We are a start-up that runs cube-stacking contests for schools. We need a wheeled robot, steered by a pupil through a cable, that picks up wooden cubes and stacks them.

1. We need ten robots a year. The first must reach pupils this season.
2. The cubes are 70 mm pine, about 170 g each. The robot holds a column of three, and a fourth may ride on top: 0.7 kg payload.
3. It sets the column on a cube standing on the floor, with faces in line within 5 mm, then takes hold lower down and repeats. It must also lift the column clear of two stacked cubes (140 mm).
4. Rounds last 90 seconds. It drives at 0.2 m/s or more, turns on the spot, makes a full lift within 5 seconds, and grips or releases within 8.
5. At any lift height it fits a start box 500 mm long, 400 wide and 500 high, cable excluded. It weighs at most 7 kg empty.
6. Our hand box exists: 12 V, 5 A fuse, four levers that need 3.3 V from the robot. Two four-core leads, 6.2 mm thick, carry supply and lever signals. They must stay clear of wheels and cubes. A steady 15 N pull on them, from any side, must not tip the robot.
7. Pupils will stall it. Every drive must survive being blocked for a whole round, and a held column must stay put when power is cut.
8. Any gears or belts are covered, and no moving part can trap a finger.
9. It runs indoors on a flat, smooth floor.
10. A school technician can change a motor, switch or wheel with hand tools.
11. This is a middle-priced product. Working robots matter more than the last saving.
12. The maker is a small wood and metal workshop with one fitter. There is no money for moulds or dies.

---

**What a round asks of the machine**

The column is 210 mm tall and has to stay upright while it rises past 140 mm. Payload, jaws and carriage together are estimated at 1.7 kg, all hanging ahead of the axle. The other hard case is the cable: 15 N at the top of whatever holds it up, against a robot of about 6 kg.

**Lifting without tilting the column**

A single arm would tilt the cubes by its whole swing, so it is out. A vertical slide keeps them upright, but needs two matched rails kept parallel on a hand-built frame. I choose a parallelogram: on each side two steel channel bars, 120 mm between pivots and 66 mm apart, carry a plywood carriage. It needs only pivots.

Limit switches stop the bars at 25° below and 52° above level. The stroke is 120 × (sin 52° + sin 25°) = 145 mm, 5 mm more than two cubes. Hard stops lie 2° beyond, where a 5 mm pin in the gear meets the ends of an arc in the motor bracket.

The price is an arc. Over the last 10 mm above one cube, the column moves forward about 2 mm. Above two cubes, the last 5 mm of lowering moves it about 6 mm.

**Driving the lift**

With level bars, 17 N × 0.12 m gives 2.0 N m, plus a little for the bars. A 12 V worm motor through 20 and 40 teeth gives 3.6 N m continuously, and the board limits it to that. The worm should hold the load without power.

An 8 mm steel shaft joins both lower bars, so they rise together. It runs in three bushes, and three fixed bushes on a glued frame could bind. The motor bracket therefore rides on the shaft. It takes its torque to a pine beam through two sleeves on which it can slide.

**Holding cubes that are not all alike**

Two 6 mm plywood jaws, 212 mm tall, turn on piano hinges and press the cubes between rubber fins, with a fence behind. Each jaw has its own small gear motor with an M4 screw pulling a lever behind the hinge. A spur gear motor directly on the hinge would need current to hold. The screw's lead angle is only 3.6°, so it locks.

About 65 N on a 16 mm arm gives 1 N m, or 20 N at the middle of the contact, 48 mm from the hinge. With friction taken as 0.5, two jaws hold 2 × 20 × 0.5 = 20 N against 7 N of cubes.

**Landing in line on the next cube**

The fence ends above the floor cube, so the driver would have to judge the line by eye. A printed stop slides in the fence and hangs 22 mm below the column, its face 1 mm behind the fence's. The driver creeps up until it touches the floor cube, then lowers. The stop moves forward with the carriage and pushes the cube along. Near the floor its arm lands in a notch of the front plate, and it slides up out of the way.

**Wheels, castor and ballast**

Four driven wheels would scrub in every turn. Two 100 mm wheels and a castor turn on the spot. The castor must stand behind, because the column comes down in front. With level bars the cubes sit 153 mm ahead of the axle, so a 1.1 kg steel bar hangs 248 mm behind it: 273 kg mm against 107 for the cubes alone.

At 46 rpm the robot runs at 0.24 m/s. Starting at 1 m/s² asks about 7 N, or 0.17 N m a wheel, against 0.3 N m continuous. A ball bearing in a turned housing carries each axle near its wheel. The wheel's middle is still 25 mm outward of the bearing's, so the motor's own shaft has to steady the axle's inner end. With some 30 N on the wheel, that shaft bears about as much. The motor's maker must confirm that it may, or a second bearing has to go in.

**Keeping the cable up**

The leads run inside a conduit on the near wall, stiffened by an 8 mm square aluminium rod. They turn on a radius of 19 mm over a printed saddle, where ties pass their pull into the rod. The pull acts 365 mm up. Two skids under the ballast bar ride 2 mm off the floor and catch the robot when it heels.

**Making ten a year**

Walls, floor, carriage and fence are routed plywood. Sheet thickness varies, so the tongues are cut to 8 and 14 mm to suit the wall grooves. Sheet metal brackets and bars are laser cut, and bent where needed. Shafts, sleeves and brass bushes are turned. The gear guard, mast head, swivels and drop stop are printed in PA12, since they would otherwise need moulds or much milling. Motors, wheels, castor, hinges, bearings, switches and connectors are bought.

The upper bars run on 73 mm behind their pivots and carry a bolt there. No function depends on that.

**Wires and current**

The leads end in two screw-locked plugs with four and five pins, so they can't be swapped. A board under the beam reads the levers and limits each motor to its continuous torque. At 0.59 A a wheel would give 0.5 N m, against 0.3 continuous, and at 1.22 A the lift 6.6, against 3.6. In proportion, the limits are 0.35 A a wheel and 0.66 A for the lift. What a motor draws when idling makes its torque a little less. A jaw closes with 0.075 A. To free its screw it opens with 0.11 A for half a second, at most once in five seconds, and then with 0.075 A too. Together that is 1.6 A at most. The jaw motors' wires run along the near upper bar and are tied to a hook on each swivel, so the solder tags do not flex.

**Assembly and service**

Floor, rear wall, castor and ballast come first, then the lift unit on its beam. The side walls, each with its wheel drive, are glued on over the shaft's ends. Board, front plate, bars, carriage and wheels follow, then cable and cubes.

The wheel drives sit in notches open at the bottom: four screws and a plug free a whole drive. The rear wall is notched so that the lift motor can be drawn out. With the front plate off, the board slides out forward.

Wires are soldered to the motors and switches, so spares come with them fitted. Spare wheel and lift motors have their own plug. Jaw motors and switches share plugs, so their spares end in crimped contacts marked with their places, and the box holds an extractor for the old contacts and new cable ties. The two jaw switches come as a pair on their common lead. A jaw motor's thrust sleeve is locked on its screw with thread locker, so a spare has sleeve and bearing on it.

**Check against the brief**

- Ten a year without moulds or dies: met only if the jaws' finned rubber profile can be bought in this section; a special one needs a die. The bars' lips, 2.7 mm wide, are too short for a common press brake, so they must be left off or the channel bought. Delivery this season isn't shown: it depends on bought parts and on the changes asked for below, and both still need dates.
- 0.7 kg payload: met on torque. A start from rest at the lift's current limit is to be tested. Grip to be tested with real cubes, as the friction is assumed.
- In line within 5 mm: 1 mm fore and aft by geometry, to be tested. Missed sideways: nothing guides the floor cube, so that line rests on the driver's eye. Flared cheeks on the drop stop, clear of the jaws, could centre the cube. Near the floor, though, they would lie beside the held column, and a column pressed against one would keep the light stop from dropping again. Their shape and play have to be worked out. On a stack of two, the arc's last 6 mm can make the stop push the upper cube more than 5 mm off line, so the robot must back away as it lowers; how is still to be worked out.
- Clear two cubes: 145 mm by geometry, so only 5 mm to spare. To be tested, since the setting of the limit switches and any sag of the column in the rubber fins can use that up.
- Speeds: met on the motors' loaded speeds. 0.24 m/s; lift 77° at 23°/s, 3.3 s; jaws 20° at 3.5°/s, 5.7 s.
- Start box: met. 452 mm long with level bars, about 350 wide over the wire loops, 420 high at the top stop, or 432 with a fourth cube. The covers and skirts still to be drawn must stay inside it too.
- Mass: the budget is 5.4 kg, and a sum of the pieces comes nearer 6.0. Both are under 7, but leave out the covers, skirts and touch strips asked for below; to be weighed with them.
- Hand box: met, 1.6 A behind a 5 A fuse, and the board feeds the four levers with 3.3 V.
- Leads clear of wheels and cubes: missed on the floor, else to be tested. The mast holds them up at the robot, but slack on the floor can still be run over in a turn. Skirts 2 mm off the floor must keep it from all three wheels, and a helper, whom the buyer has yet to agree to, must carry it clear of the cubes, against which they would push it. How the skirts hang from the frame, pass the axle housings and come off for a wheel change has to be worked out.
- 15 N cable pull: missed for two cases. Standing still, the robot should bear about 17 N sideways, an estimate to be tested. A pull kept up across it can swing it round and throw it over from about 12 N. A forward pull lifts the castor of a loaded robot from roughly 9 N, also an estimate, and tips it onto its front plate. The saddle must come down to 150 mm, where the castor lifts at 9 × 365 / 150 = 22 N. The leads then need guiding past the bars, the near wheel and the cubes, and the sideways throw a test. Until then the cable must be carried at the mast's side or behind.
- Blocked drives: to be tested for a whole round. The limits hold a wheel to 0.3 N m and the lift to 3.6, which both can give continuously. A closing jaw's motor is held to its rated 0.03 N m. A jaw blocked while opening gets 0.055 N m for half a second, then 0.03.
- Column stays put without power: expected of the worm and the screws, to be tested under load.
- Fingers: gears covered, but missed at the lower bars and the upper bars' tails, which pass the walls with an open gap of about 5 mm, between the bars of each side, which close to about 20 mm, behind the carriage, which comes down some 6 mm in front of the front plate, at the jaws, which close with 20 N, at their levers, pulled with 65 N, and under the column as it comes down. Fixed covers must enclose the bars and the levers and shut off the space behind the carriage, and their shape has to be worked out round the moving carriage and the wheels. Touch strips on the jaws must back off a closing jaw, but never open jaws that hold cubes. A sinking lift must feel when something under the column bears its weight, and rise until the bars carry it again. Both trip forces are to be worked out, and a finger reaching in from the open front to be tested.
- Floor: met on flat ground. The skids' 2 mm and the front plate's 5 mm allow no steps.
- Hand-tool service: met for wheels, and with the wired spares for the wheel and lift motors. Jaw motors and switches need no soldering either, but changing contacts in a shared plug is to be tried by a school technician. The glued frame does not come apart.
- Cost: not costed. Bought parts and the fitter's hours have to be priced before release.

To the buyer: the model that follows has no cheeks, skirts, lowered saddle, covers for bars and levers, touch strips or lift sensing yet. No robot should go to pupils until its saddle and finger protection are put right.

design.py (build123d, millimetres) builds the pieces and their assembly, and ends with product, the parts list, where each made piece names the folder of its shop programs. Its other words: bodies: what moves as one, the first standing still; joins: how the copies of a body hold; joints: a tree, each at 0 in the pose drawn; stops: copies that meet at the end of a range; loops: pins that close a linkage; couples: gears, screws, belts and cables; followers: pushed along until they touch; rolls: how it runs on the floor; cables: drawn only; order: each copy with the way it comes from, and how far; show: about six seconds of the product at work; along: threaded on before the wire is fixed; carries: the load of its use; yearly: how many are made in a year; spec: the ratings, loads, sizes and flows of such a product; drives: what moves each axis; tools: tool points with their payload. Part 1 of 4:

FILE: design.py
"""Tethered cube-stacking robot: two driven wheels, a parallelogram lift and two hinged jaws."""

import math

from build123d import *


# x runs across (the near side is -x), y rearward from the walls' front edges, z up.
SIDES = (-1, 1)
UP, DOWN, FORE, AFT = (0, 0, 1), (0, 0, -1), (0, -1, 0), (0, 1, 0)
ON_BASE = (Align.CENTER, Align.CENTER, Align.MIN)
HANGING = (Align.CENTER, Align.CENTER, Align.MAX)
CORNER = (Align.MIN, Align.MIN)


def sin(degrees):
    return math.sin(math.radians(degrees))


def cos(degrees):
    return math.cos(math.radians(degrees))


# Holes
CLEAR = {2: 2.2, 3: 3.4, 3.5: 4, 4: 4.5, 5: 5.5, 6: 6.6}
PILOT = {2: 1.4, 2.2: 1.5, 3: 2, 3.5: 2.4, 4: 2.8}
SUNK, SUNK_M3 = {3: 6, 4: 8}, 6.8  # countersinks for wood screws, and for ISO 10642
CORE, TAP_RUN = {2: 1.6, 3: 2.5, 4: 3.3, 6: 5, 8: 6.8}, 3  # tap drills, and how far they go past a blind thread
PIN_D = 3  # spring pins ISO 8752
RUNNING = 0.05  # comes off a shaft that turns in a reamed hole

# Chassis
HALF_WIDTH = 98
WALL_T, WALL_LENGTH, WALL_BOTTOM, WALL_TOP = 15, 212, 46, 152
WALL_IN = HALF_WIDTH - WALL_T
GROOVE_DEPTH, GROOVE_PLAY, GROOVE_R = 5, 0.2, 3.5
TONGUE = WALL_IN + GROOVE_DEPTH
REBATE, REBATE_W = 1, 6  # the tongues are cut to size
WALL_SCREW, WALL_SPARES, WALL_SPARE_D, WALL_SPARE_DEPTH = (8, 53), [(9, 107), (9, 120)], 2, 4  # on the near wall's face
FLOOR_T, FLOOR_Z, FLOOR_FRONT, DECK_END, DECK_HALF = 9, 70, 88, 324, 70
FLOOR_TOP = FLOOR_Z + FLOOR_T
BEAM, BEAM_HALF, BEAM_Y = 57, 80, 125
BEAM_BACK, BEAM_TOP = BEAM_Y + BEAM, WALL_TOP + BEAM
BEAM_BOLTS = [(-56, 199), (-28, 199)]
BEAM_SPARE, BEAM_SPARE_D = (-73, 178), 4
REAR_Y = BEAM_BACK - WALL_T / 2
REAR_SCREW_X, REAR_PILOT = 30, 17
MOTOR_NOTCH = (-61, 12, 99)  # from x, to x, floor: room for the leads with their plugs, and to draw the lift motor out
DOWEL_D, DOWEL_L, DOWEL_X = 6, 30, 70
STAY_D, STAY_HOLE, STAY_L, STAY_SUNK, STAY_X, STAY_Y = 2, 2.1, 66, 20, -67, 170
PLATE_T, PLATE_BOTTOM, PLATE_TOP, PLATE_NOTCH = 1.5, 5, 95, (50, 31)
PLATE_SCREWS = [(s * (HALF_WIDTH - WALL_T / 2), z) for s in SIDES for z in (65, 87)]
PLATE_SCREW_HOLE, PLATE_PILOT = 2.5, 13
PLATE_SPARES, PLATE_SPARE_D = [(0, 56), (24, 47), (68, 11)], 1.5
BALLAST = (2 * DECK_HALF, 32, 32)  # a bar under the deck, behind the castor's swing: it keeps the castor down at full load and reach
BALLAST_Y, BALLAST_Z, BALLAST_THREAD = DECK_END - BALLAST[1] / 2, FLOOR_Z - BALLAST[2], 12
BALLAST_BOLTS = [(s * 24, BALLAST_Y) for s in SIDES]
SKID_X, SKID_GAP, SKID_THREAD = 58, 2, 20  # two skids ride just clear of the floor and land when the tether heels the robot, which then bears 17 N at the mast head
SKID_M, SKID_STUD, SKID_D, SKID_H, SKID_RIM, SKID_FLATS, SKID_SOLE = 8, 40, 30, 13, 5, 14, 3  # levelling foot M8 x 40
CASTOR_Y, CASTOR_D, CASTOR_W, CASTOR_TRAIL, CASTOR_PLATE, CASTOR_T, CASTOR_PITCH = 240, 50, 20, 23, 60, 2, 48
CASTOR_HOLES = [(i * CASTOR_PITCH / 2, CASTOR_Y + j * CASTOR_PITCH / 2) for i in SIDES for j in SIDES]
CLIP_X, CLIP_Y, CLIP_D, CLIP_T, CLIP_TAB = -42, 286, 12, 1.2, 8

# The tether's two GX16 sockets in the rear wall
PANEL_X, PANEL_Z, PANEL, PANEL_T, PANEL_WINDOW, PANEL_PILOT = 47, 123, (60, 50), 2, (51, 21), 12
PANEL_SCREWS = [(0, i * 19.5) for i in SIDES]
GX_PITCH, GX_THREAD, GX_HOLE, GX_FRONT, GX_BACK, GX_CUP, GX_CIRCLE = 30, 16, 16.2, 11.5, 7.5, 4.5, 7.6
GX_WAYS = (4, 5)  # supply and wheel levers; lift and grip levers, with a spare pin, so that the leads can't be swapped
GX_PLUG_AT, GX_PLUG_L, GX_RING = 1, 39, (3.5, 10.7)

# Junction board
PCB_W, PCB_L, PCB_T, PCB_Y, PCB_SPACER, PCB_HOLE, POST_FLATS = 150, 74, 1.6, 125, 8, 3.2, 5.5
PCB_TOP = FLOOR_TOP + PCB_SPACER + PCB_T
PCB_HOLES = [(x, j * 29) for x in (-70, 10, 70) for j in SIDES]
XH_PITCH, PLUG_L, PLUG_SEAT, PLUG_AHEAD, PLUG_AXIS = 2.5, 7.7, 0.8, 5.05, 4  # JST XH, in upright and in lying sockets
VH_PITCH, VH_PLUG_L, VH_SEAT = 3.96, 13.2, 3.3  # JST VH
SOCKETS = {  # pin 1 from the board's middle, and the step from pin to pin; all stand ahead of the beam, open to the front and above
    "lift switches": (-57, -26.5, XH_PITCH),
    "near wheel": (-12, -26.5, XH_PITCH),
    "far wheel": (20, -26.5, XH_PITCH),
    "carriage": (-68, -14, XH_PITCH),
    "lift motor": (-33, -20, XH_PITCH),
    "tether": (31, -17, VH_PITCH),
}

# Mast
MAST_D, MAST_ROOT, MAST_BORE, MAST_PITCH, MAST_RIBS = 28.5, 25, 23, 3.6, 88
MAST_X, MAST_Y, MAST_Z = -HALF_WIDTH - MAST_D / 2, 204, 75
MAST_STRAIGHT, MAST_BEND_R = 75, 1100
TETHER_D, TETHER_X = 6.2, -5  # two leads, side by side in the conduit's bore
MAST_WINDOW, MAST_WINDOW_Z = (14, 26), 118  # the leads are threaded through before their plugs go on
ROD, ROD_START, ROD_BEND, ROD_SCREW_Z, ROD_SPACER_D, ROD_SPACER_L = 8, 3, 12, (88, 128), 8, 5  # the stiffener in the conduit
ROD_X = -HALF_WIDTH - ROD_SPACER_L - ROD / 2
ROD_STRAIGHT, ROD_BEND_R = MAST_STRAIGHT - ROD_START, MAST_BEND_R + ROD_X - MAST_X
ROD_THREADS, ROD_END_THREAD = [z - MAST_Z - ROD_START for z in ROD_SCREW_Z], 12
ROD_END = MAST_STRAIGHT + MAST_BEND_R * math.radians(ROD_BEND)  # along the conduit
HEAD_CAP, HEAD_CAP_R, HEAD_RISE = 3.6, 3, 10  # the mast's rounded cap, and its height over the rod's end
HEAD_PLUG, HEAD_FORK, HEAD_PLAY, HEAD_SUNK = 22.2, 14, 0.3, (8.2, 3)
SADDLE_R, SADDLE_RIB, SADDLE_CHEEK, SADDLE_TURN = 19, 3, 1.6, -8  # the leads turn on a radius of three diameters, behind the mast
SADDLE_W, SADDLE_SEAT = 2 * TETHER_D + 0.4, SADDLE_R - TETHER_D / 2
SADDLE_TIES, SADDLE_SLOT = (20, 65), (2, 4.2)  # degrees above the leads' way out
TIE_Z, TIE_W, TIE_T, TIE_HOLE = (98, 138), 4.8, 1.3, 5
TIE_Y = MAST_Y - MAST_D / 2 - TIE_T / 2
SMALL_TIE_W, FINE_TIE_W, SMALL_TIE_T = 3.6, 2.5, 1
WIRE_D, CORE_D, TWIST_GAP, TWIST_STEP = 1.8, 1.2, 0.3, 11

# Wheel drives; lengths along the axle count outward from the motor's face
WHEEL_D, WHEEL_W, WHEEL_BORE, RIM_D, WHEEL_HUB_D = 100, 30, 10, 60, 22
AXLE_Y, AXLE_Z = 60, WHEEL_D / 2
MOUNT_T, MOUNT_W, MOUNT_TOP = 3, 50, 50
MOUNT_SCREWS, MOUNT_PILOT = [(i * 17, y) for i in SIDES for y in (22, 42)], 11
MOTOR_FACE = WALL_IN - MOUNT_T
GEARBOX_D, GEARBOX_L, CAN_D, CAN_L, SHAFT_OFF = 37, 24, 34.5, 30.8, 7  # 37 mm spur gear motor
MOTOR_SHAFT_D, MOTOR_FLAT, MOTOR_SHAFT_L, BOSS_D, BOSS_L, MOTOR_TAG = 6, 2.5, 21, 12, 6, 11
BOSS_HOLE = BOSS_D + 0.3
MOTOR_THREADS = [(15.5 * cos(a), 15.5 * sin(a) - SHAFT_OFF) for a in (210, 270, 330, 30, 90, 150)]
BEARING_D, BEARING_W, BEARING_AT = 22, 6, 24  # 6900
HOUSING_D, HOUSING_END, HOUSING_BORE, HOUSING_RELIEF, RELIEF_AT = 28, 33, 12.1, 19, 13
HOUSING_SCREWS = [(9.5 * cos(a), 9.5 * sin(a)) for a in (90, 210, 330)]
HOUSING_THREAD, ACCESS_D = 6.5, 5
CIRCLIP_GROOVE, CIRCLIP_SLOT, CIRCLIP_LUG, CIRCLIP_BACK, CIRCLIP_GAP = 23, 1.1, 4.2, 2.5, 5.1  # DIN 472, 22 x 1
AXLE_START, AXLE_NOSE_D, AXLE_BODY_AT, AXLE_BODY_D, COLLAR_AT, COLLAR_D = 7, 11.6, 14, 13.6, 22.5, 12.5
AXLE_SOCKET, AXLE_SET_AT, AXLE_SET_D, AXLE_SET_L = 15, 17.5, 4, 4
WHEEL_AT, WHEEL_WASHER_T, AXLE_END = 37, 3, 80
AXLE_THREAD_AT, DRIVE_PIN_AT = WHEEL_AT + WHEEL_W - 1, WHEEL_AT + 2  # the shoulder stays inside the wheel, so that the nut clamps
AXLE_THREAD_END = AXLE_THREAD_AT + 1.5
SPACER_NOSE_D, SPACER_D, SPACER_BORE, SPACER_NOSE, SPACER_L = 12, 18, 10, 4, WHEEL_AT - BEARING_AT - BEARING_W
WALL_NOTCH = HOUSING_D + 1

# Lift
BAR_LENGTH, BAR_GAP, PIVOT_Y, LOWER_Z = 120, 66, 92, 138
UPPER_Z = LOWER_Z + BAR_GAP
LIFT_LOW, LIFT_POSE, LIFT_HIGH = -27, 31, 54  # slope of the bars; between the switches, 2 degrees short of each stop, the stroke is 145
BAR_W, BAR_DEPTH, SHEET_T, BEND_R = 21, 11, 1.2, 1.5
BAR_NOSE, LOWER_HEEL, TAIL, UPPER_HEEL = 12, 18, 65, 73
BAR_HOLE_D, BAR_HOLES = 3, [20 + 10 * k for k in range(9)]
UPRIGHT_W, UPRIGHT_T, UPRIGHT_BELOW, UPRIGHT_ABOVE = 30, 4, 21, 12
UPRIGHT_SCREWS, UPRIGHT_PILOT = [(i * 9.5, z) for i in SIDES for z in (-15, 5)], 12
UPRIGHT_OUT = HALF_WIDTH + UPRIGHT_T
WASHER_T, END_PLAY = 1, 0.4
BAR_AT = UPRIGHT_OUT + WASHER_T + END_PLAY
SLEEVE_D, SLEEVE_L, SLEEVE_FLANGE, SLEEVE_HEAD, SLEEVE_BORE = 6, SHEET_T + 2 * END_PLAY, 11, 1.5, 4.1
SHAFT_D, BUSH_D, BUSH_L, BUSH_FLANGE_T, SHAFT_WAY = 8, 10, 5.5, 1, 12
HUB_D, HUB_L, HUB_PIN = 18, 7.5, 4.3
SHAFT_HALF, SHAFT_PIN = BAR_AT + SHEET_T + HUB_L, BAR_AT + SHEET_T + HUB_PIN
TAIL_SPACER_D, TAIL_SPACER_L, M6_WASHER_T = 12, 10, 1.6
MODULE, PINION_TEETH, GEAR_TEETH, BACKLASH, MESH_DIP = 1.5, 20, 40, 0.15, 20
CENTRES = MODULE * (PINION_TEETH + GEAR_TEETH) / 2
WORM_AT = (CENTRES * cos(MESH_DIP), -CENTRES * sin(MESH_DIP))  # the motor's shaft, from the cross shaft
GEAR_HUB_D, GEAR_HUB_L, GEAR_BOSS_D, GEAR_FACE, PINION_FACE = 18, 8, 14, 8, 9
STOP_D, STOP_L, STOP_R, STOP_PLAY = 5, 14, 22, 0.4  # a pin in the gear runs in an arc of the bracket, whose ends are the stops
BRACKET_X, BRACKET_T, BRACKET_R = -12, 3, 3
BRACKET_NOSE_R, BRACKET_BELOW, BRACKET_TOP, RISER_W, FLANGE_L, FLANGE_H = 46, 36, 11, 20, 55, 20
# The bracket rides on the cross shaft. Its flange only takes the torque, and slides on two sleeves, so the bushes line up by themselves
ANCHOR_D, ANCHOR_L, ANCHOR_FLANGE, ANCHOR_PLAY, BEAM_BOLT_L = 10, 6, (16, 1.5), 0.4, 75
PINION_HUB_D, PINION_HUB_L = 12, 2.7  # the teeth just clear the motor's screws
PINION_X = BRACKET_X + BRACKET_T + PINION_HUB_L
GEAR_X = PINION_X + (PINION_FACE - GEAR_FACE) / 2
GEAR_END = GEAR_X + GEAR_FACE + GEAR_HUB_L
GEAR_BOSS_L = GEAR_X - BRACKET_X - BRACKET_T - BUSH_FLANGE_T - END_PLAY
GUARD_T, GUARD_RIM, GUARD_PLAY, GUARD_POST_D, GUARD_POST_L = 3.2, 2, 1.5, 8, 17.5
OUTER_BUSH_D, OUTER_BUSH_L, OUTER_FLANGE = 14, 9, 20  # in the guard: it leaves the motor's shaft, which bears 80 N, 30 N of a full lift
JOURNAL_L = GUARD_PLAY + OUTER_BUSH_L - BUSH_FLANGE_T
WORM_BOX, WORM_END, WORM_CAN_D, WORM_CAN_L = (58, 40, 33), 18, 31.5, 52  # 58 x 40 worm gear motor
WORM_SHAFT_L, WORM_FLAT, WORM_BOSS_D, WORM_TAG, WORM_TAG_L = 15, 3, 13, 10.4, 8
WORM_BOSS_HOLE = WORM_BOSS_D + 0.3
PINION_BORE, PINION_FLAT = SHAFT_D + RUNNING, WORM_FLAT + RUNNING / 2  # broached to slide onto the bought shaft
WORM_THREADS = [(x, y) for x in (-35, 13) for y in (-15, 15)]
FINGER_REACH, FINGER_W, FINGER_DWELL, FINGER_RAMP, FINGER_T, FINGER_BORE = 24, 16, 5, 40, 7, 8.2  # a cam that sweeps past the rollers
FINGER_X = BRACKET_X + BRACKET_T + BUSH_FLANGE_T - BUSH_L - END_PLAY - FINGER_T

# Limit switches, 20 x 10, with a plain lever at the jaws and a roller at the lift
SWITCH_CASE, SWITCH_BELOW, SWITCH_PITCH, SWITCH_HINGE = (19.8, 10.2, 6.4), 2.9, 9.5, (-8.6, 7.6)
SWITCH_TAGS, SWITCH_TAG_L, SWITCH_REACH, SWITCH_SLOPE = (-8, 0.8, 8), 6.4, 16, 12.5
ROLLER_D, ROLLER_RISE = 4.8, 3.4
SWITCH_TOUCH, SWITCH_PRESSED = 7.2, 14.2  # the roller's place and top on the cam's dwell: it trips at 14.8 and bottoms at 13.95
SWITCH_BEYOND = 8  # degrees from the cam's middle at a stop to the roller
SWITCH_SETTING, NUT_PLATE = 4.4, (16, 6, 2)  # wide holes: each switch is set by 1.2 every way, and clamped to its nut plate

# Carriage
CARRIAGE_Y, CARRIAGE_PIVOT_Z = PIVOT_Y - BAR_LENGTH * cos(LIFT_POSE), LOWER_Z + BAR_LENGTH * sin(LIFT_POSE)
CARRIAGE_T, CARRIAGE_BOTTOM, CARRIAGE_TOP = 18, 178, 289
FRONT, BACK = CARRIAGE_Y - CARRIAGE_T / 2, CARRIAGE_Y + CARRIAGE_T / 2
ARM_WAY = (20, 196)  # width and top of the notch for the drop stop's arm
PIVOT_BUSH, PIVOT_BUSH_L, PIVOT_FLANGE = 7, 12, 12  # tapped, and glued into the carriage's edge
PIVOT_BUSH_HOLE = PIVOT_BUSH + 0.1
BACKBOARD_W, BACKBOARD_T, BACKBOARD_BOTTOM, BACKBOARD_TOP = 64, 6, 143, 385
BACKBOARD_SCREWS = [(s * 13, z) for s in SIDES for z in (212, 260)]
FACE_PILOT, CLIP_PILOT = 15, 9
WIRE_CLIP_D, WIRE_CLIPS = 4, [(0, 274, 0), (-33, 264, 180), (72, 228, -90)]  # x, z and the way of the tab

# Jaws
JAW_IN, JAW_T, JAW_DEPTH, JAW_BOTTOM, JAW_TOP = 47, 6, 74, 139, 351
JAW_OUT, JAW_OPEN, JAW_EMPTY = JAW_IN + JAW_T, 20, -25  # with no cube between them the jaws close until their linings meet
LEAF_W, LEAF_T, KNUCKLE_D, KNUCKLE_L, HINGE_PIN, LEAF_HOLE = 12.5, 0.8, 3.4, 15, 1.8, 8.5
HINGE_X, HINGE_Y = JAW_IN + KNUCKLE_D / 2 - LEAF_T, FRONT - KNUCKLE_D / 2
JAW_REAR = HINGE_Y - 3
LEAF_SCREW_Z, LEAF_BOLT_Z, HINGE_L = (160, 188, 216, 244, 272), (150, 210, 270), CARRIAGE_TOP - JAW_BOTTOM
CLAMP_W, CLAMP_T = 10, 3  # a tapped strip holds each jaw's leaf flat up to its knuckles
STRIP_W, STRIP_L, STRIP_BASE, STRIP_T, STRIP_FINS, FIN_ROOT, FIN_TIP = 16, 64, 2, 12.5, 3, 1.6, 0.6
FIN_FIRST, FIN_LEAN = 1.5, 15  # every fin folds upward at 0.5 to 0.6 N, so uneven cubes share the grip
GRIP_Z, LEVER_H, LEVER_T, LEVER_L = 306, 10, 5, 92
STRIP_Z = [JAW_BOTTOM + STRIP_W * k for k in range(10)] + [GRIP_Z + LEVER_H / 2 + STRIP_W * k for k in range(2)]
LEVER_BOLT_Y, LEVER_GROOVE = (HINGE_Y - LEAF_HOLE, -80), (3, 1)
FORK_BACK, FORK_FRONT, FORK_IN, FORK_GAP, FORK_DEPTH, FORK_R = 6, 13, 14, 5, 9, 3.5
NUT_X, NUT_Y, NUT_D, NUT_BELOW, NUT_HEAD, NUT_STEM = 45, -5, 7, 15.5, (9, 1.5), (3, 10.5)
SWIVEL_X, SWIVEL_Y, SWIVEL_L, SWIVEL_W, SWIVEL_ABOVE, SWIVEL_BELOW, SWIVEL_NECK = 80, FRONT + 12.2, 27, 23, 17, 8.5, 12
SWIVEL_SEAT, SWIVEL_PLAY, SWIVEL_PIN, SWIVEL_PIN_L, SWIVEL_PIN_IN = 1.5, 0.2, 4, 24, 9
SWIVEL_SCREWS, SWIVEL_PILOT = [(3, i * 8.6) for i in SIDES], 9
THRUST_BORE, THRUST_D, THRUST_W, THRUST_AT, THRUST_WAY, THRUST_FLANGE = 6, 13, 5, 5, 9.5, (8, 1.5)  # a 686 bearing takes the screw's pull
SWIVEL_BUSH, SWIVEL_BUSH_L, SWIVEL_FLANGE = 6, 15, (9.5, 1)
SWIVEL_PIN_HOLE, SWIVEL_BUSH_HOLE = SWIVEL_PIN - 0.1, SWIVEL_BUSH + 0.1
SWIVEL_FOOT = GRIP_Z - CARRIAGE_TOP - SWIVEL_FLANGE[1] - END_PLAY
N20_W, N20_H, N20_GEARS, N20_CAN, N20_APART, N20_TAG, N20_FLOAT, LEAD_L, LEAD_PITCH = 12, 10, 9, 15, 9, 4, 0.5, 45, 0.7
HOOK_AT, HOOK_T, HOOK_W, HOOK_DROP, HOOK_BARB, HOOK_TIE = 23.5, 3, 7, 15, (1, 1.7), 11.5  # a grip motor's wires are tied to a hook under its tags
STRAP_X, STRAP_W, STRAP_BOTTOM, STRAP_SCREW_Z, STRAP_FOOT, STRAP_EYE_R = 87, 16, 260, 272, 6, 8
STRAP_TOP = GRIP_Z + SWIVEL_ABOVE + WASHER_T + END_PLAY + SHEET_T
FOOT_SLOT, FOOT_PLAY = (2, 6.5), 2.4  # width and depth
GRIP_SWITCH_X, GRIP_SWITCH_Y = 27.5, FRONT + 10.1

# Cubes, and the fence that they are gripped against
FENCE_W, FENCE_T, FENCE_BOTTOM, FENCE_TOP = 44, 15, 152, 320
FENCE_RAMP, FENCE_RAMP_L = 30, 8  # on its way down it pushes a stray cube into line
CUBE, CUBE_EDGE_R = 70, 1
CUBE_Y, CUBE_Z = FRONT - BACKBOARD_T - FENCE_T - CUBE / 2, BAR_LENGTH * (sin(LIFT_POSE) - sin(LIFT_LOW))

# The drop stop carries the fence's face on below the held column, and so lines up the floor cube under it.
# Near the floor its arm lands in the front plate's notch, and it slides up into the fence
DROP_BELOW, DROP_CLEAR, DROP_TRAVEL, DROP_PLAY, DROP_BACK = 22, 6, 30, 0.3, 1  # under the column; over the floor; its face behind the fence's
DROP_FOOT, DROP_LEAD, DROP_STEM, DROP_ARM_D, DROP_ARM_L = (30, 26), 3, (16, 128, 6), 8, 44
DROP_Z, DROP_ARM_AT = CUBE_Z - DROP_BELOW, PLATE_TOP - PLATE_NOTCH[1] + DROP_ARM_D / 2 - DROP_CLEAR
DROP_SLOT, DROP_SLOT_Z = (DROP_TRAVEL + DROP_ARM_D, DROP_ARM_D + 2 * DROP_PLAY), DROP_Z + DROP_ARM_AT + DROP_TRAVEL / 2  # its ends are the stops
GUIDE_W, GUIDE_DEPTH, GUIDE_TOP = DROP_STEM[0] + 2 * DROP_PLAY, DROP_STEM[2] + 2 * DROP_PLAY, 256


def frame(origin, z_dir, x_dir=None):
    return Location(Plane(origin, x_dir=x_dir, z_dir=z_dir))


def turned(outline):
    """A solid of revolution about z from (radius, z) corners."""
    with BuildPart() as part:
        with BuildSketch(Plane.XZ):
            Polygon(*outline, align=None)
        revolve(axis=Axis.Z)
    return part.part


def ring(outside, bore, length):
    with BuildPart() as part:
        Cylinder(outside / 2, length, align=ON_BASE)
        Hole(bore / 2)
    return part.part


def cross_hole(z, d):
    """A hole along y through the part being built."""
    with Locations((0, 0, z)):
        Cylinder(d / 2, 100, rotation=(90, 0, 0), mode=Mode.SUBTRACT)


def blind_thread(d, depth):
    """A tapped hole at the current places of the part being built."""
    Hole(d / 2, depth)
    Hole(CORE[d] / 2, depth + TAP_RUN)


def switch_seat(slope, way):
    """A lift switch's middle and its own x and y, seen along the cross shaft. way: 1 the upper, -1 the lower."""
    slope += way * SWITCH_BEYOND
    out, ahead = Vector(-cos(slope), sin(slope)), Vector(sin(slope), cos(slope)) * way
    return out * (FINGER_REACH + SWITCH_PRESSED) - ahead * SWITCH_TOUCH, ahead, -out


LIFT_SWITCHES = [switch_seat(LIFT_HIGH, 1), switch_seat(LIFT_LOW, -1)]
LIFT_SWITCH_HOLES = [tuple(middle + along * (i * SWITCH_PITCH / 2))[:2] for middle, along, _ in LIFT_SWITCHES for i in SIDES]


# ---------------------------------------------------------------- chassis


def wall_outline():
    """x runs rearward, y is the height above the floor."""
    with BuildSketch() as outline:
        with Locations((0, WALL_BOTTOM)):
            Rectangle(WALL_LENGTH, WALL_TOP - WALL_BOTTOM, align=CORNER)
        with Locations((AXLE_Y, AXLE_Z - 10)):
            SlotCenterToCenter(20, WALL_NOTCH, rotation=90, mode=Mode.SUBTRACT)
    return outline.sketch


MAST_HOLES = [(TIE_HOLE, [(TIE_Y, z) for z in TIE_Z]), (CLEAR[4], [(MAST_Y, z) for z in ROD_SCREW_Z])]
FACE_HOLES = [(WALL_SCREW, PILOT[2.2], PLATE_PILOT), *[(at, WALL_SPARE_D, WALL_SPARE_DEPTH) for at in WALL_SPARES]]
FLOOR_GROOVE = (FLOOR_Z + REBATE, FLOOR_TOP + GROOVE_PLAY)
REAR_GROOVE = (BEAM_BACK - WALL_T + REBATE - GROOVE_PLAY / 2, BEAM_BACK + GROOVE_PLAY / 2)


def side_wall(mast_holes=(), face_holes=()):
    """The outer face lies on z = 0."""
    with BuildPart() as wall:
        extrude(wall_outline(), WALL_T)
        with BuildSketch(Plane.XY.offset(WALL_T)):
            with Locations((FLOOR_FRONT - GROOVE_R, FLOOR_GROOVE[0])):
                RectangleRounded(WALL_LENGTH, FLOOR_GROOVE[1] - FLOOR_GROOVE[0], GROOVE_R, align=CORNER)
            with Locations((REAR_GROOVE[0], FLOOR_TOP)):
                Rectangle(REAR_GROOVE[1] - REAR_GROOVE[0], WALL_TOP, align=CORNER)
        extrude(amount=-GROOVE_DEPTH, mode=Mode.SUBTRACT)
        with Locations((PIVOT_Y, LOWER_Z)):
            Hole(SHAFT_WAY / 2)
        for d, places in mast_holes:
            with Locations(*places):
                Hole(d / 2)
        with Locations(*[(AXLE_Y + x, AXLE_Z + y, WALL_T) for x, y in MOUNT_SCREWS]):
            Hole(PILOT[3.5] / 2, MOUNT_PILOT)
        with Locations(*[frame((PIVOT_Y + x, LOWER_Z + y, 0), DOWN) for x, y in UPRIGHT_SCREWS]):
            Hole(PILOT[3] / 2, UPRIGHT_PILOT)
        with Locations(*[frame((0, z, WALL_T / 2), (-1, 0, 0)) for _, z in PLATE_SCREWS[:2]]):
            Hole(PILOT[2.2] / 2, PLATE_PILOT)
        for at, d, depth in face_holes:
            with Locations(frame((*at, 0), DOWN)):
                Hole(d / 2, depth)
    return wall.part


def make_near_wall():
    return side_wall(MAST_HOLES, FACE_HOLES)


def make_far_wall():
    return mirror(side_wall(), Plane.YZ)


BOARD_POSTS = [(x, PCB_Y + y) for x, y in PCB_HOLES]
CLIP_SCREW = (CLIP_X, CLIP_Y + CLIP_D / 2 + CLIP_TAB)


def rebates(z):
    """Thins both tongues of the board being built, on its face at z."""
    with Locations(*[(s * TONGUE, 0, z) for s in SIDES]):
        Box(2 * REBATE_W, 2 * DECK_END, 2 * REBATE, mode=Mode.SUBTRACT)


def floor_outline():
    with BuildSketch() as outline:
        with Locations((0, FLOOR_FRONT)):
            Rectangle(2 * TONGUE, WALL_LENGTH - FLOOR_FRONT, align=(Align.CENTER, Align.MIN))
            Rectangle(2 * DECK_HALF, DECK_END - FLOOR_FRONT, align=(Align.CENTER, Align.MIN))
        fillet([v for v in outline.vertices() if abs(v.X) < DECK_HALF + 1 and v.Y > FLOOR_FRONT + 1], 6)
    return outline.sketch


def make_floor():
    with BuildPart() as floor:
        extrude(floor_outline(), FLOOR_T)
        rebates(0)
        with Locations(*CASTOR_HOLES, *BALLAST_BOLTS):
            Hole(CLEAR[6] / 2)
        with Locations(CLIP_SCREW):
            Hole(CLEAR[4] / 2)
        with Locations(*BOARD_POSTS):
            Hole(CLEAR[3] / 2)
        with Locations(*[frame((s * REAR_SCREW_X, REAR_Y, 0), DOWN) for s in SIDES]):
            CounterSinkHole(CLEAR[4] / 2, SUNK[4] / 2, counter_sink_angle=90)
    return floor.part


def rear_wall_outline():
    left, right, bottom = MOTOR_NOTCH
    with BuildSketch() as outline:
        with Locations((0, FLOOR_TOP)):
            Rectangle(2 * TONGUE, WALL_TOP - FLOOR_TOP, align=(Align.CENTER, Align.MIN))
        with Locations((left, bottom)):
            RectangleRounded(right - left, WALL_TOP, 4, align=CORNER, mode=Mode.SUBTRACT)
    return outline.sketch


def make_rear_wall():
    with BuildPart() as wall:
        extrude(rear_wall_outline(), WALL_T)
        rebates(WALL_T)
        with BuildSketch():  # the tether's inner plug passes this window
            with Locations((PANEL_X, PANEL_Z)):
                SlotOverall(*PANEL_WINDOW)
        extrude(amount=WALL_T, mode=Mode.SUBTRACT)
        with Locations(*[frame((PANEL_X + x, PANEL_Z + z, 0), DOWN) for x, z in PANEL_SCREWS]):
            Hole(PILOT[3] / 2, PANEL_PILOT)
        with Locations(*[frame((s * DOWEL_X, WALL_TOP, WALL_T / 2), AFT) for s in SIDES]):
            Hole(DOWEL_D / 2, DOWEL_L / 2 + 1)
        with Locations(*[frame((s * REAR_SCREW_X, FLOOR_TOP, WALL_T / 2), FORE) for s in SIDES]):
            Hole(PILOT[4] / 2, REAR_PILOT)
    return wall.part


def make_beam():
    """The origin is the middle of its lower front edge."""
    with BuildPart() as beam:
        Box(2 * BEAM_HALF, BEAM, BEAM, align=(Align.CENTER, Align.MIN, Align.MIN))
        with Locations(*[frame((x, 0, z - WALL_TOP), FORE) for x, z in BEAM_BOLTS]):
            Hole(CLEAR[5] / 2)
        with Locations(frame((BEAM_SPARE[0], 0, BEAM_SPARE[1] - WALL_TOP), FORE)):
            Hole(BEAM_SPARE_D / 2, STAY_SUNK)
        with Locations(*[frame((s * DOWEL_X, REAR_Y - BEAM_Y, 0), DOWN) for s in SIDES]):
            Hole(DOWEL_D / 2, DOWEL_L / 2 + 1)
        with Locations((STAY_X, STAY_Y - BEAM_Y, BEAM)):
            Hole(STAY_HOLE / 2, STAY_SUNK)
    return beam.part


def make_stay():
    with BuildPart() as stay:
        Cylinder(STAY_D / 2, STAY_L, align=ON_BASE)
    return stay.part


def plate_outline():
    with BuildSketch() as outline:
        with Locations((0, PLATE_BOTTOM)):
            Rectangle(2 * HALF_WIDTH, PLATE_TOP - PLATE_BOTTOM, align=(Align.CENTER, Align.MIN))
        with Locations((0, PLATE_TOP)):  # the notch's corners keep a cutter's radius
            RectangleRounded(PLATE_NOTCH[0], 2 * PLATE_NOTCH[1], 1.5, mode=Mode.SUBTRACT)
    return outline.sketch


def make_front_plate():
    with BuildPart() as plate:
        extrude(plate_outline(), PLATE_T)
        with Locations(*PLATE_SCREWS):
            Hole(PLATE_SCREW_HOLE / 2)
        with Locations(*PLATE_SPARES):
            Hole(PLATE_SPARE_D / 2)
    return plate.part


def make_ballast():  # it also carries the skids
    with BuildPart() as ballast:
        Box(*BALLAST, align=ON_BASE)
        with Locations(*[(x, y - BALLAST_Y, BALLAST[2]) for x, y in BALLAST_BOLTS]):
            blind_thread(6, BALLAST_THREAD)
        with Locations((CLIP_SCREW[0], CLIP_SCREW[1] - BALLAST_Y, BALLAST[2])):
            blind_thread(4, BALLAST_THREAD)
        with Locations(*[frame((s * SKID_X, 0, 0), DOWN) for s in SIDES]):
            blind_thread(SKID_M, SKID_THREAD)
    return ballast.part


def make_skid():
    """Its top lies on z = 0."""
    with BuildPart() as skid:
        with Locations((0, 0, -SKID_H)):
            Cylinder(SKID_D / 2, SKID_RIM, align=ON_BASE)
        fillet(skid.edges().sort_by(Axis.Z)[-1], 2)
        chamfer(skid.edges().sort_by(Axis.Z)[0], 0.6)
        with Locations((0, 0, SKID_RIM - SKID_H)):
            Cone(0.36 * SKID_D, 0.58 * SKID_FLATS, 2, align=ON_BASE)
        with BuildSketch():
            RegularPolygon(SKID_FLATS / 2, 6, major_radius=False)
        extrude(amount=SKID_RIM - SKID_H)
        Hole(SKID_M / 2, SKID_H - SKID_SOLE)
    return skid.part


def make_skid_stud():
    with BuildPart() as stud:
        with Locations((0, 0, SKID_STUD)):
            Cylinder(SKID_M / 2, SKID_STUD + SKID_H - SKID_SOLE, align=HANGING)
        chamfer(stud.edges().sort_by(Axis.Z)[-1], 0.75)
    return stud.part


GX_PLACES = [(i * GX_PITCH / 2, 0) for i in SIDES]


def panel_outline():
    with BuildSketch() as outline:
        RectangleRounded(*PANEL, 4)
    return outline.sketch


def make_socket_plate():
    with BuildPart() as plate:
        extrude(panel_outline(), PANEL_T)
        with Locations(*GX_PLACES):
            Hole(GX_HOLE / 2)
        with Locations(*PANEL_SCREWS):
            Hole(CLEAR[3] / 2)
    return plate.part


def make_junction_board():  # it also carries the controller and the motor drivers
    with BuildPart() as board:
        Box(PCB_W, PCB_L, PCB_T, align=ON_BASE)
        with Locations(*PCB_HOLES):
            Hole(PCB_HOLE / 2)
    return board.part


# ---------------------------------------------------------------- wheel drives


def mount_outline():
    with BuildSketch() as outline:
        with Locations((0, -SHAFT_OFF)):
            Circle(MOUNT_W / 2)
            Rectangle(MOUNT_W, MOUNT_TOP + SHAFT_OFF, align=(Align.CENTER, Align.MIN))
        fillet(outline.vertices().group_by(Axis.Y)[-1], 4)
    return outline.sketch


def make_motor_plate():
    with BuildPart() as plate:
        extrude(mount_outline(), MOUNT_T)
        Hole(BOSS_HOLE / 2)
        with Locations(*MOTOR_THREADS[:3]):
            Hole(CLEAR[3] / 2)
        with Locations(*MOUNT_SCREWS):
            Hole(CLEAR[3.5] / 2)
        with Locations(*[frame((x, y, 0), DOWN) for x, y in HOUSING_SCREWS]):
            CounterSinkHole(CLEAR[3] / 2, SUNK_M3 / 2, counter_sink_angle=90)
    return plate.part


def make_axle_housing():
    r, seat, groove = HOUSING_D / 2, BEARING_D / 2, BEARING_AT + BEARING_W
    with BuildPart() as housing:
        with BuildSketch(Plane.XZ):
            Polygon((HOUSING_BORE / 2, MOUNT_T), (r, MOUNT_T), (r, HOUSING_END - 0.5), (r - 0.5, HOUSING_END),
                    (seat + 0.5, HOUSING_END), (seat, HOUSING_END - 0.5), (seat, BEARING_AT), (HOUSING_RELIEF / 2, BEARING_AT),
                    (HOUSING_RELIEF / 2, RELIEF_AT), (HOUSING_BORE / 2, RELIEF_AT), align=None)
            with Locations((0, groove)):
                Rectangle(CIRCLIP_GROOVE / 2, CIRCLIP_SLOT, align=CORNER, mode=Mode.SUBTRACT)
        revolve(axis=Axis.Z)
        with Locations(*[frame((x, y, MOUNT_T), DOWN) for x, y in HOUSING_SCREWS]):
            Hole(3 / 2, HOUSING_THREAD)
            Hole(CORE[3] / 2, HOUSING_THREAD + 2)
        with Locations(frame((0, -r, AXLE_SET_AT), FORE)):  # the key reaches the set screw from below
            Hole(ACCESS_D / 2, r)
    return housing.part


def make_axle():
    nose, body, seat, slide, seat_end = AXLE_NOSE_D / 2, AXLE_BODY_D / 2, WHEEL_BORE / 2, (WHEEL_BORE - RUNNING) / 2, BEARING_AT + BEARING_W
    with BuildPart() as axle:
        with BuildSketch(Plane.XZ):
            Polygon((0, AXLE_START), (nose - 0.4, AXLE_START), (nose, AXLE_START + 0.4), (nose, AXLE_BODY_AT), (body, AXLE_BODY_AT), (body, COLLAR_AT),
                    (COLLAR_D / 2, COLLAR_AT), (COLLAR_D / 2, BEARING_AT), (seat, BEARING_AT), (seat, seat_end), (slide, seat_end + 0.5), (slide, AXLE_THREAD_AT - 0.5),
                    (slide - 0.5, AXLE_THREAD_AT), (3, AXLE_THREAD_AT), (3, AXLE_END - 0.7), (2.3, AXLE_END), (0, AXLE_END), align=None)
        revolve(axis=Axis.Z)
        with Locations(frame((0, 0, AXLE_START), DOWN)):
            CounterSinkHole(MOTOR_SHAFT_D / 2, MOTOR_SHAFT_D / 2 + 0.4, AXLE_SOCKET, 90)
        with Locations(frame((0, -body, AXLE_SET_AT), FORE)):
            Hole(AXLE_SET_D / 2, body)
        cross_hole(DRIVE_PIN_AT, PIN_D)
    return axle.part


def make_wheel_spacer():
    with BuildPart() as spacer:
        Cylinder(SPACER_NOSE_D / 2, SPACER_NOSE, align=ON_BASE)
        with Locations((0, 0, SPACER_NOSE)):
            Cylinder(SPACER_D / 2, SPACER_L - SPACER_NOSE, align=ON_BASE)
        Hole(SPACER_BORE / 2)
    return spacer.part


def make_tyre():
    r, w, rim = WHEEL_D / 2, WHEEL_W / 2, RIM_D / 2
    with BuildPart() as tyre:
        with BuildSketch(Plane.XZ):
            with BuildLine():
                Polyline((r - 14, -w + 1), (r - 14.5, -w), (rim, -w), (rim, w), (r - 14.5, w), (r - 14, w - 1), (r - 8, w - 1))
                ThreePointArc((r - 8, w - 1), (r - 3.6, w - 2.4), (r - 1.2, w - 6))
                ThreePointArc((r - 1.2, w - 6), (r, 0), (r - 1.2, 6 - w))
                ThreePointArc((r - 1.2, 6 - w), (r - 3.6, 2.4 - w), (r - 8, 1 - w))
                Line((r - 8, 1 - w), (r - 14, 1 - w))
            make_face()
            with Locations((r - 0.5, -7.5), (r + 0.4, 0), (r - 0.5, 7.5)):  # tread grooves
                Rectangle(4, 1.8, mode=Mode.SUBTRACT)
        revolve(axis=Axis.Z)
    return tyre.part


def make_wheel_centre():
    w = WHEEL_W / 2
    with BuildPart() as centre:
        with BuildSketch(Plane.XZ):
            Polygon((WHEEL_BORE / 2, 0), (RIM_D / 2, 0), (RIM_D / 2, w - 0.5), (RIM_D / 2 - 3, w - 0.5), (RIM_D / 2 - 5, 3),
                    (WHEEL_HUB_D / 2 + 1, 3), (WHEEL_HUB_D / 2, w), (WHEEL_BORE / 2, w), align=None)
            mirror(about=Plane.XZ)
        revolve(axis=Axis.Z)
        with Locations((0, 0, -w)):  # slot for the drive pin
            Box(PIN_D + 0.1, 17, DRIVE_PIN_AT - WHEEL_AT + PIN_D / 2 + 0.3, align=ON_BASE, mode=Mode.SUBTRACT)
    return centre.part


def make_wheel_motor():
    with BuildPart() as motor:
        with Locations((0, -SHAFT_OFF, 0)):
            Cylinder(GEARBOX_D / 2, GEARBOX_L, align=HANGING)
            Cylinder(CAN_D / 2, GEARBOX_L + CAN_L, align=HANGING)
        fillet(motor.edges().group_by(Axis.Z)[0], 2)
        with Locations(*MOTOR_THREADS):
            Hole(3 / 2, 3)
        Cylinder(BOSS_D / 2, BOSS_L, align=ON_BASE)
        Cylinder(MOTOR_SHAFT_D / 2 + 0.03, 2 * BOSS_L, mode=Mode.SUBTRACT)
        with Locations((0, -SHAFT_OFF, -GEARBOX_L - CAN_L)):
            Cylinder(5, 2.5, align=HANGING)  # rear bearing
            with GridLocations(2 * MOTOR_TAG, 0, 2, 1):
                Box(0.5, 3, 6, align=HANGING)
    return motor.part


def make_wheel_motor_shaft():
    with BuildPart() as shaft:
        with Locations((0, 0, MOTOR_SHAFT_L)):
            Cylinder(MOTOR_SHAFT_D / 2, MOTOR_SHAFT_L + BOSS_L - 0.1, align=HANGING)
        chamfer(shaft.edges().group_by(Axis.Z)[-1], 0.5)
        with Locations((0, -MOTOR_FLAT, MOTOR_SHAFT_L)):
            Box(MOTOR_SHAFT_D, MOTOR_SHAFT_D, 12, align=(Align.CENTER, Align.MAX, Align.MAX), mode=Mode.SUBTRACT)
    return shaft.part


def outer_ring(inside, outside, width):
    """A ball bearing's outer ring with its shields."""
    shield, r = inside / 2 + 0.15, outside / 2
    land = r - 0.3 * (r - shield)
    return turned([(shield, 0.3), (land, 0.3), (land, 0), (r, 0), (r, width), (land, width), (land, width - 0.3), (shield, width - 0.3)])


def make_bearing_inner_ring():
    return ring(13.8, WHEEL_BORE, BEARING_W)


def make_bearing_outer_ring():
    return outer_ring(13.8, BEARING_D, BEARING_W)


def make_circlip():
    r = CIRCLIP_GROOVE / 2
    with BuildPart() as clip:
        with BuildSketch():
            Circle(r)
            with Locations((0, -0.2 * CIRCLIP_BACK)):
                Circle(r - 0.8 * CIRCLIP_BACK, mode=Mode.SUBTRACT)
            with PolarLocations(r - CIRCLIP_LUG / 2, 2, start_angle=241, angular_range=58, endpoint=True):  # lugs with their plier holes
                Circle(CIRCLIP_LUG / 2 - 0.05)
                Circle(1, mode=Mode.SUBTRACT)
            Rectangle(CIRCLIP_GAP, 2 * r, align=(Align.CENTER, Align.MAX), mode=Mode.SUBTRACT)
        extrude(amount=1)
    return clip.part


def make_castor_plate():
    with BuildPart() as plate:
        Box(CASTOR_PLATE, CASTOR_PLATE, CASTOR_T, align=HANGING)
        fillet(plate.edges().filter_by(Axis.Z), 5)
        with GridLocations(CASTOR_PITCH, CASTOR_PITCH, 2, 2):
            Hole(3.1)
        with Locations((0, 0, -CASTOR_T)):
            Cone(18.4, 14.4, 3.6, align=HANGING)  # upper ball race
            Cylinder(4, 10.2, align=HANGING)  # king pin
        with Locations((0, 0, -12.2)):
            Cone(3.6, 5.8, 1.8, align=HANGING)
    return plate.part


CASTOR_AXLE = (-CASTOR_TRAIL, 0, CASTOR_D / 2 - FLOOR_Z)


def make_castor_fork():
    top, inside = -10, CASTOR_W + 5
    with BuildPart() as fork:
        with BuildSketch(Plane.YZ):
            with Locations((0, top - FLOOR_Z)):
                RectangleRounded(inside + 2 * CASTOR_T, 2 * FLOOR_Z, 5)
                RectangleRounded(inside, 2 * (FLOOR_Z - CASTOR_T), 3, mode=Mode.SUBTRACT)
        extrude(amount=CASTOR_D, both=True)
        with BuildSketch(Plane.XZ):
            Polygon((-20, top), (-CASTOR_TRAIL - 8, CASTOR_AXLE[2] - 7), (-CASTOR_TRAIL + 5, CASTOR_AXLE[2] - 7), (20, top - 8), (20, top), align=None)
        extrude(amount=CASTOR_D, both=True, mode=Mode.INTERSECT)
        with Locations((0, 0, top)):
            Cone(20, 18.4, 4.3, align=ON_BASE)  # lower ball race
            Cylinder(4.1, 24, mode=Mode.SUBTRACT)
        with Locations(frame(CASTOR_AXLE, AFT)):
            Cylinder(3, inside + 2 * CASTOR_T)
        for side in SIDES:  # the axle bolt's head and nut
            with BuildSketch(Plane((-CASTOR_TRAIL, side * (inside / 2 + CASTOR_T), CASTOR_AXLE[2]), (1, 0, 0), (0, side, 0))):
                RegularPolygon(5, 6, major_radius=False)
            extrude(amount=4)
    return fork.part


def make_castor_wheel():
    with BuildPart() as wheel:
        with Locations(frame(CASTOR_AXLE, AFT)):
            Cylinder(CASTOR_D / 2, CASTOR_W)
            fillet(wheel.edges().filter_by(GeomType.CIRCLE), 3.2)
            with Locations((0, 0, -CASTOR_W / 2), (0, 0, CASTOR_W / 2)):
                Cylinder(19, 1.2, mode=Mode.SUBTRACT)
                Cylinder(16.5, 12, mode=Mode.SUBTRACT)
            Cylinder(7.4, CASTOR_W + 4.6)
            Hole(3.1)
    return wheel.part


# ---------------------------------------------------------------- lift


def make_upright():
    """The origin is on the cross shaft; y is up."""
    with BuildPart() as upright:
        with Locations((0, -UPRIGHT_BELOW)):
            Box(UPRIGHT_W, UPRIGHT_BELOW + BAR_GAP + UPRIGHT_ABOVE, UPRIGHT_T, align=(Align.CENTER, Align.MIN, Align.MIN))
        with Locations((0, 0, UPRIGHT_T)):
            CounterSinkHole(BUSH_D / 2, BUSH_D / 2 + 0.4, counter_sink_angle=90)
            with Locations((0, BAR_GAP)):
                Hole(SLEEVE_BORE / 2)
            with Locations(*UPRIGHT_SCREWS):
                CounterSinkHole(CLEAR[3] / 2, SUNK[3] / 2, counter_sink_angle=90)
    return upright.part


def channel(heel, holes):
    """A lipped channel along x from its chassis pivot; the web's back lies on z = 0."""
    with BuildPart() as bar:
        with BuildSketch(Plane.YZ.offset(-heel)):
            with Locations((0, BAR_DEPTH / 2)):
                RectangleRounded(BAR_W, BAR_DEPTH, BEND_R + SHEET_T)
                RectangleRounded(BAR_W - 2 * SHEET_T, BAR_DEPTH - 2 * SHEET_T, BEND_R, mode=Mode.SUBTRACT)
            with Locations((0, BAR_DEPTH)):
                Rectangle(BAR_W - 2 * (BEND_R + SHEET_T), BAR_DEPTH, mode=Mode.SUBTRACT)
        extrude(amount=heel + BAR_LENGTH + BAR_NOSE)
        for x, d in holes:
            with Locations((x, 0)):
                Hole(d / 2)
    return bar.part


def make_lower_bar():
    with BuildPart() as bar:
        add(channel(LOWER_HEEL, [(0, SHAFT_D), (BAR_LENGTH, SLEEVE_D), *[(x, BAR_HOLE_D) for x in BAR_HOLES]]))
        cross_hole(SHEET_T + HUB_PIN, PIN_D)
    return bar.part


def make_upper_bar():
    return channel(UPPER_HEEL, [(-TAIL, CLEAR[6]), (0, SLEEVE_D), (BAR_LENGTH, SLEEVE_D), *[(x, BAR_HOLE_D) for x in BAR_HOLES]])


def make_bar_hub():
    with BuildPart() as hub:
        Cylinder(HUB_D / 2, HUB_L, align=ON_BASE)
        chamfer(hub.edges().filter_by(GeomType.CIRCLE), 1)
        Hole(SHAFT_D / 2)
        cross_hole(HUB_PIN, PIN_D)
    return hub.part


SHAFT_PINS = (-SHAFT_PIN, FINGER_X + FINGER_T / 2, GEAR_END - GEAR_HUB_L / 2, SHAFT_PIN)


def make_cross_shaft():
    with BuildPart() as shaft:
        Cylinder((SHAFT_D - RUNNING) / 2, 2 * SHAFT_HALF)
        chamfer(shaft.edges().filter_by(GeomType.CIRCLE), 0.5)
        for z in SHAFT_PINS:
            cross_hole(z, PIN_D)
    return shaft.part


def make_pivot_sleeve():
    with BuildPart() as sleeve:
        Cylinder((SLEEVE_D - RUNNING) / 2, SLEEVE_L, align=ON_BASE)
        with Locations((0, 0, SLEEVE_L)):
            Cylinder(SLEEVE_FLANGE / 2, SLEEVE_HEAD, align=ON_BASE)
        Hole(SLEEVE_BORE / 2)
    return sleeve.part


def gear_outline(teeth):
    """Involute teeth of 20 degrees, the first on +x."""
    pitch = MODULE * teeth / 2
    base, tip, root = pitch * cos(20), pitch + MODULE, pitch - 1.25 * MODULE
    first = max(base, root)

    def flank(radius):
        roll = math.acos(base / radius)
        return (math.pi * MODULE - 2 * BACKLASH) / (4 * pitch) + math.tan(math.radians(20)) - math.radians(20) - math.tan(roll) + roll

    def point(radius, angle):
        return radius * math.cos(angle), radius * math.sin(angle)

    radii = (first, (2 * first + tip) / 3 - 0.2, tip)
    with BuildSketch() as outline:
        with BuildLine():
            for k in range(teeth):
                a, step = 2 * math.pi * k / teeth, 2 * math.pi / teeth
                for way in SIDES:
                    ThreePointArc(*[point(r, a + way * flank(r)) for r in radii])
                    if root < first:
                        Line(point(root, a + way * flank(first)), point(first, a + way * flank(first)))
                ThreePointArc(point(tip, a - flank(tip)), point(tip, a), point(tip, a + flank(tip)))
                ThreePointArc(point(root, a + flank(first)), point(root, a + step / 2), point(root, a + step - flank(first)))
        make_face()
    return outline.sketch


GEAR_TIP, PINION_TIP = MODULE * (GEAR_TEETH + 2), MODULE * (PINION_TEETH + 2)

def make_lift_gear():
    with BuildPart() as gear:
        Cylinder(GEAR_HUB_D / 2, GEAR_HUB_L, align=ON_BASE)
        extrude(Plane.XY.offset(GEAR_HUB_L) * gear_outline(GEAR_TEETH), GEAR_FACE)
        with Locations((0, 0, GEAR_HUB_L + GEAR_FACE)):  # with the finger it places the bracket along the shaft
            Cylinder(GEAR_BOSS_D / 2, GEAR_BOSS_L, align=ON_BASE)
        Hole(SHAFT_D / 2)
        with Locations((STOP_R, 0)):
            Hole(STOP_D / 2)
        cross_hole(GEAR_HUB_L / 2, PIN_D)
    return gear.part


def make_pinion():
    """The D bore carries the torque. The set screw only keeps it from sliding, and goes through a tooth that never meshes."""
    with BuildPart() as pinion:
        extrude(gear_outline(PINION_TEETH), PINION_FACE)
        Cylinder(PINION_HUB_D / 2, PINION_HUB_L, align=HANGING)
        Cylinder((PINION_HUB_D - RUNNING) / 2, PINION_FACE + JOURNAL_L, align=ON_BASE)
        chamfer(pinion.edges().group_by(Axis.Z)[-1], 0.5)
        with BuildSketch():
            Circle(PINION_BORE / 2)
            with Locations((0, PINION_FLAT)):
                Rectangle(SHAFT_D, SHAFT_D, align=(Align.CENTER, Align.MIN), mode=Mode.SUBTRACT)
        extrude(amount=PINION_FACE + JOURNAL_L, both=True, mode=Mode.SUBTRACT)
        with Locations(frame((0, PINION_TIP / 2, PINION_FACE / 2), AFT)):
            Hole(4 / 2, PINION_TIP / 2)
    return pinion.part


GUARD_INSIDE = PINION_FACE + GUARD_PLAY
GUARD_ROOMS = [((0, 0), GEAR_TIP / 2 + GUARD_PLAY), (WORM_AT, PINION_TIP / 2 + GUARD_PLAY)]
GUARD_POSTS = [(x + (r + GUARD_POST_D / 2) * cos(a), y + (r + GUARD_POST_D / 2) * sin(a))
               for ((x, y), r), angles in zip(GUARD_ROOMS, ((90,), (80, -35))) for a in angles]


def make_gear_guard():
    """It also carries the pinion's outer bush. The origin is on the cross shaft at the open side; x runs rearward, y up."""
    with BuildPart() as guard:
        with BuildSketch():
            for at, r in GUARD_ROOMS:
                with Locations(at):
                    Circle(r + GUARD_RIM)
        extrude(amount=GUARD_INSIDE + GUARD_T)
        with Locations(*[(x, y, -PINION_HUB_L) for x, y in GUARD_POSTS]):
            Cylinder(GUARD_POST_D / 2, GUARD_POST_L, align=ON_BASE)
        with Locations(WORM_AT):
            Cylinder(OUTER_BUSH_D / 2 + GUARD_T, PINION_FACE + JOURNAL_L, align=ON_BASE)
        with BuildSketch():
            for at, r in GUARD_ROOMS:
                with Locations(at):
                    Circle(r)
        extrude(amount=GUARD_INSIDE, mode=Mode.SUBTRACT)
        Hole(GEAR_HUB_D / 2 + 1)
        with Locations(WORM_AT):
            Hole(OUTER_BUSH_D / 2)
        with Locations(*GUARD_POSTS):
            Hole(CLEAR[3] / 2)
    return guard.part


def make_switch_finger():
    corner = math.sqrt(FINGER_REACH**2 - (FINGER_DWELL / 2) ** 2)
    foot = corner - (FINGER_W - FINGER_DWELL) / 2 * sin(FINGER_RAMP) / cos(FINGER_RAMP)
    with BuildPart() as finger:
        with BuildSketch():
            with BuildLine():
                Polyline((corner, -FINGER_DWELL / 2), (foot, -FINGER_W / 2), (0, -FINGER_W / 2))
                CenterArc((0, 0), FINGER_W / 2, 90, 180)
                Polyline((0, FINGER_W / 2), (foot, FINGER_W / 2), (corner, FINGER_DWELL / 2))
                ThreePointArc((corner, FINGER_DWELL / 2), (FINGER_REACH, 0), (corner, -FINGER_DWELL / 2))
            make_face()
            Circle(FINGER_BORE / 2, mode=Mode.SUBTRACT)
        extrude(amount=FINGER_T)
        cross_hole(FINGER_T / 2, PIN_D)
    return finger.part


def make_nut_plate():
    with BuildPart() as plate:
        Box(*NUT_PLATE, align=ON_BASE)
        with GridLocations(SWITCH_PITCH, 0, 2, 1):
            Hole(2 / 2)
    return plate.part


def make_anchor_sleeve():
    with BuildPart() as sleeve:
        Cylinder(ANCHOR_FLANGE[0] / 2, ANCHOR_FLANGE[1], align=ON_BASE)
        Cylinder(ANCHOR_D / 2, ANCHOR_FLANGE[1] + ANCHOR_L, align=ON_BASE)
        chamfer(sleeve.edges().group_by(Axis.Z)[-1], 0.4)
        Hole(CLEAR[5] / 2)
    return sleeve.part


WORM_HOLES = [(WORM_AT[0] - x, WORM_AT[1] - y) for x, y in WORM_THREADS if x < 0 or y > 0]  # the fourth thread lies behind the gear
FLANGE_AT, FLANGE_Y = BEAM_BACK + ANCHOR_FLANGE[1] + (ANCHOR_L - BRACKET_T) / 2 - PIVOT_Y, BEAM_BOLTS[0][1] - LOWER_Z
RISER_AT = FLANGE_AT + BRACKET_T + BRACKET_R


def lift_bracket_outline():
    """The plate as far as its bend; the origin is on the cross shaft, x runs rearward."""
    back, top, chin = RISER_AT + RISER_W, FLANGE_Y + FLANGE_H / 2, -math.sqrt(BRACKET_NOSE_R**2 - BRACKET_BELOW**2)
    with BuildSketch() as outline:
        with BuildLine():
            Polyline((chin, -BRACKET_BELOW), (back, -BRACKET_BELOW), (back, top), (RISER_AT, top), (RISER_AT, BRACKET_TOP),
                     (26, BRACKET_TOP), (14, BRACKET_NOSE_R), (0, BRACKET_NOSE_R))
            ThreePointArc((0, BRACKET_NOSE_R), (-BRACKET_NOSE_R, 0), (chin, -BRACKET_BELOW))
        make_face()
        fillet([v for v in outline.vertices() if v.X > 1 and (v.X > back - 1 or v.Y < top - 1)], 5)
    return outline.sketch


def stop_arc():
    short = math.degrees(STOP_PLAY / 2 / STOP_R)  # the pin meets the arc's end only after it has passed its centre
    with BuildSketch() as arc:
        SlotArc(CenterArc((0, 0), STOP_R, 180 - LIFT_HIGH + short, LIFT_HIGH - LIFT_LOW - 2 * short, mode=Mode.PRIVATE), STOP_D + STOP_PLAY)
    return arc.sketch


def make_lift_bracket():
    with BuildPart() as bracket:
        extrude(lift_bracket_outline(), BRACKET_T)
        with BuildSketch(Plane((RISER_AT, FLANGE_Y, -BRACKET_R), (1, 0, 0), FORE)):
            Circle(BRACKET_R + BRACKET_T)
            Circle(BRACKET_R, mode=Mode.SUBTRACT)
            Rectangle(20, 20, align=(Align.MAX, Align.MIN), mode=Mode.INTERSECT)
            with Locations((-BRACKET_R, 0)):
                Rectangle(BRACKET_T, FLANGE_L - BRACKET_R, align=(Align.MAX, Align.MAX))
        extrude(amount=FLANGE_H / 2, both=True)
        Hole(BUSH_D / 2)
        with Locations(WORM_AT):
            Hole(WORM_BOSS_HOLE / 2)
        with Locations(*WORM_HOLES):
            Hole(CLEAR[4] / 2)
        extrude(stop_arc(), BRACKET_T, dir=UP, mode=Mode.SUBTRACT)
        with Locations(*LIFT_SWITCH_HOLES):
            Hole(SWITCH_SETTING / 2)
        with Locations(*GUARD_POSTS):
            Hole(3 / 2)
        with Locations(*[frame((FLANGE_AT, FLANGE_Y, x - BRACKET_X), (-1, 0, 0)) for x, _ in BEAM_BOLTS]):
            Hole((ANCHOR_D + ANCHOR_PLAY) / 2)
    return bracket.part


def make_lift_gearbox():
    with BuildPart() as gearbox:
        with Locations((WORM_END, 0, 0)):
            Box(*WORM_BOX, align=(Align.MAX, Align.CENTER, Align.MAX))
        fillet(gearbox.edges().filter_by(Axis.Z), 3)
        Cylinder(WORM_BOSS_D / 2, 1, align=ON_BASE)
        Hole(SHAFT_D / 2 + 0.05)
        with Locations(*WORM_THREADS):
            Hole(4 / 2, 6)
    return gearbox.part
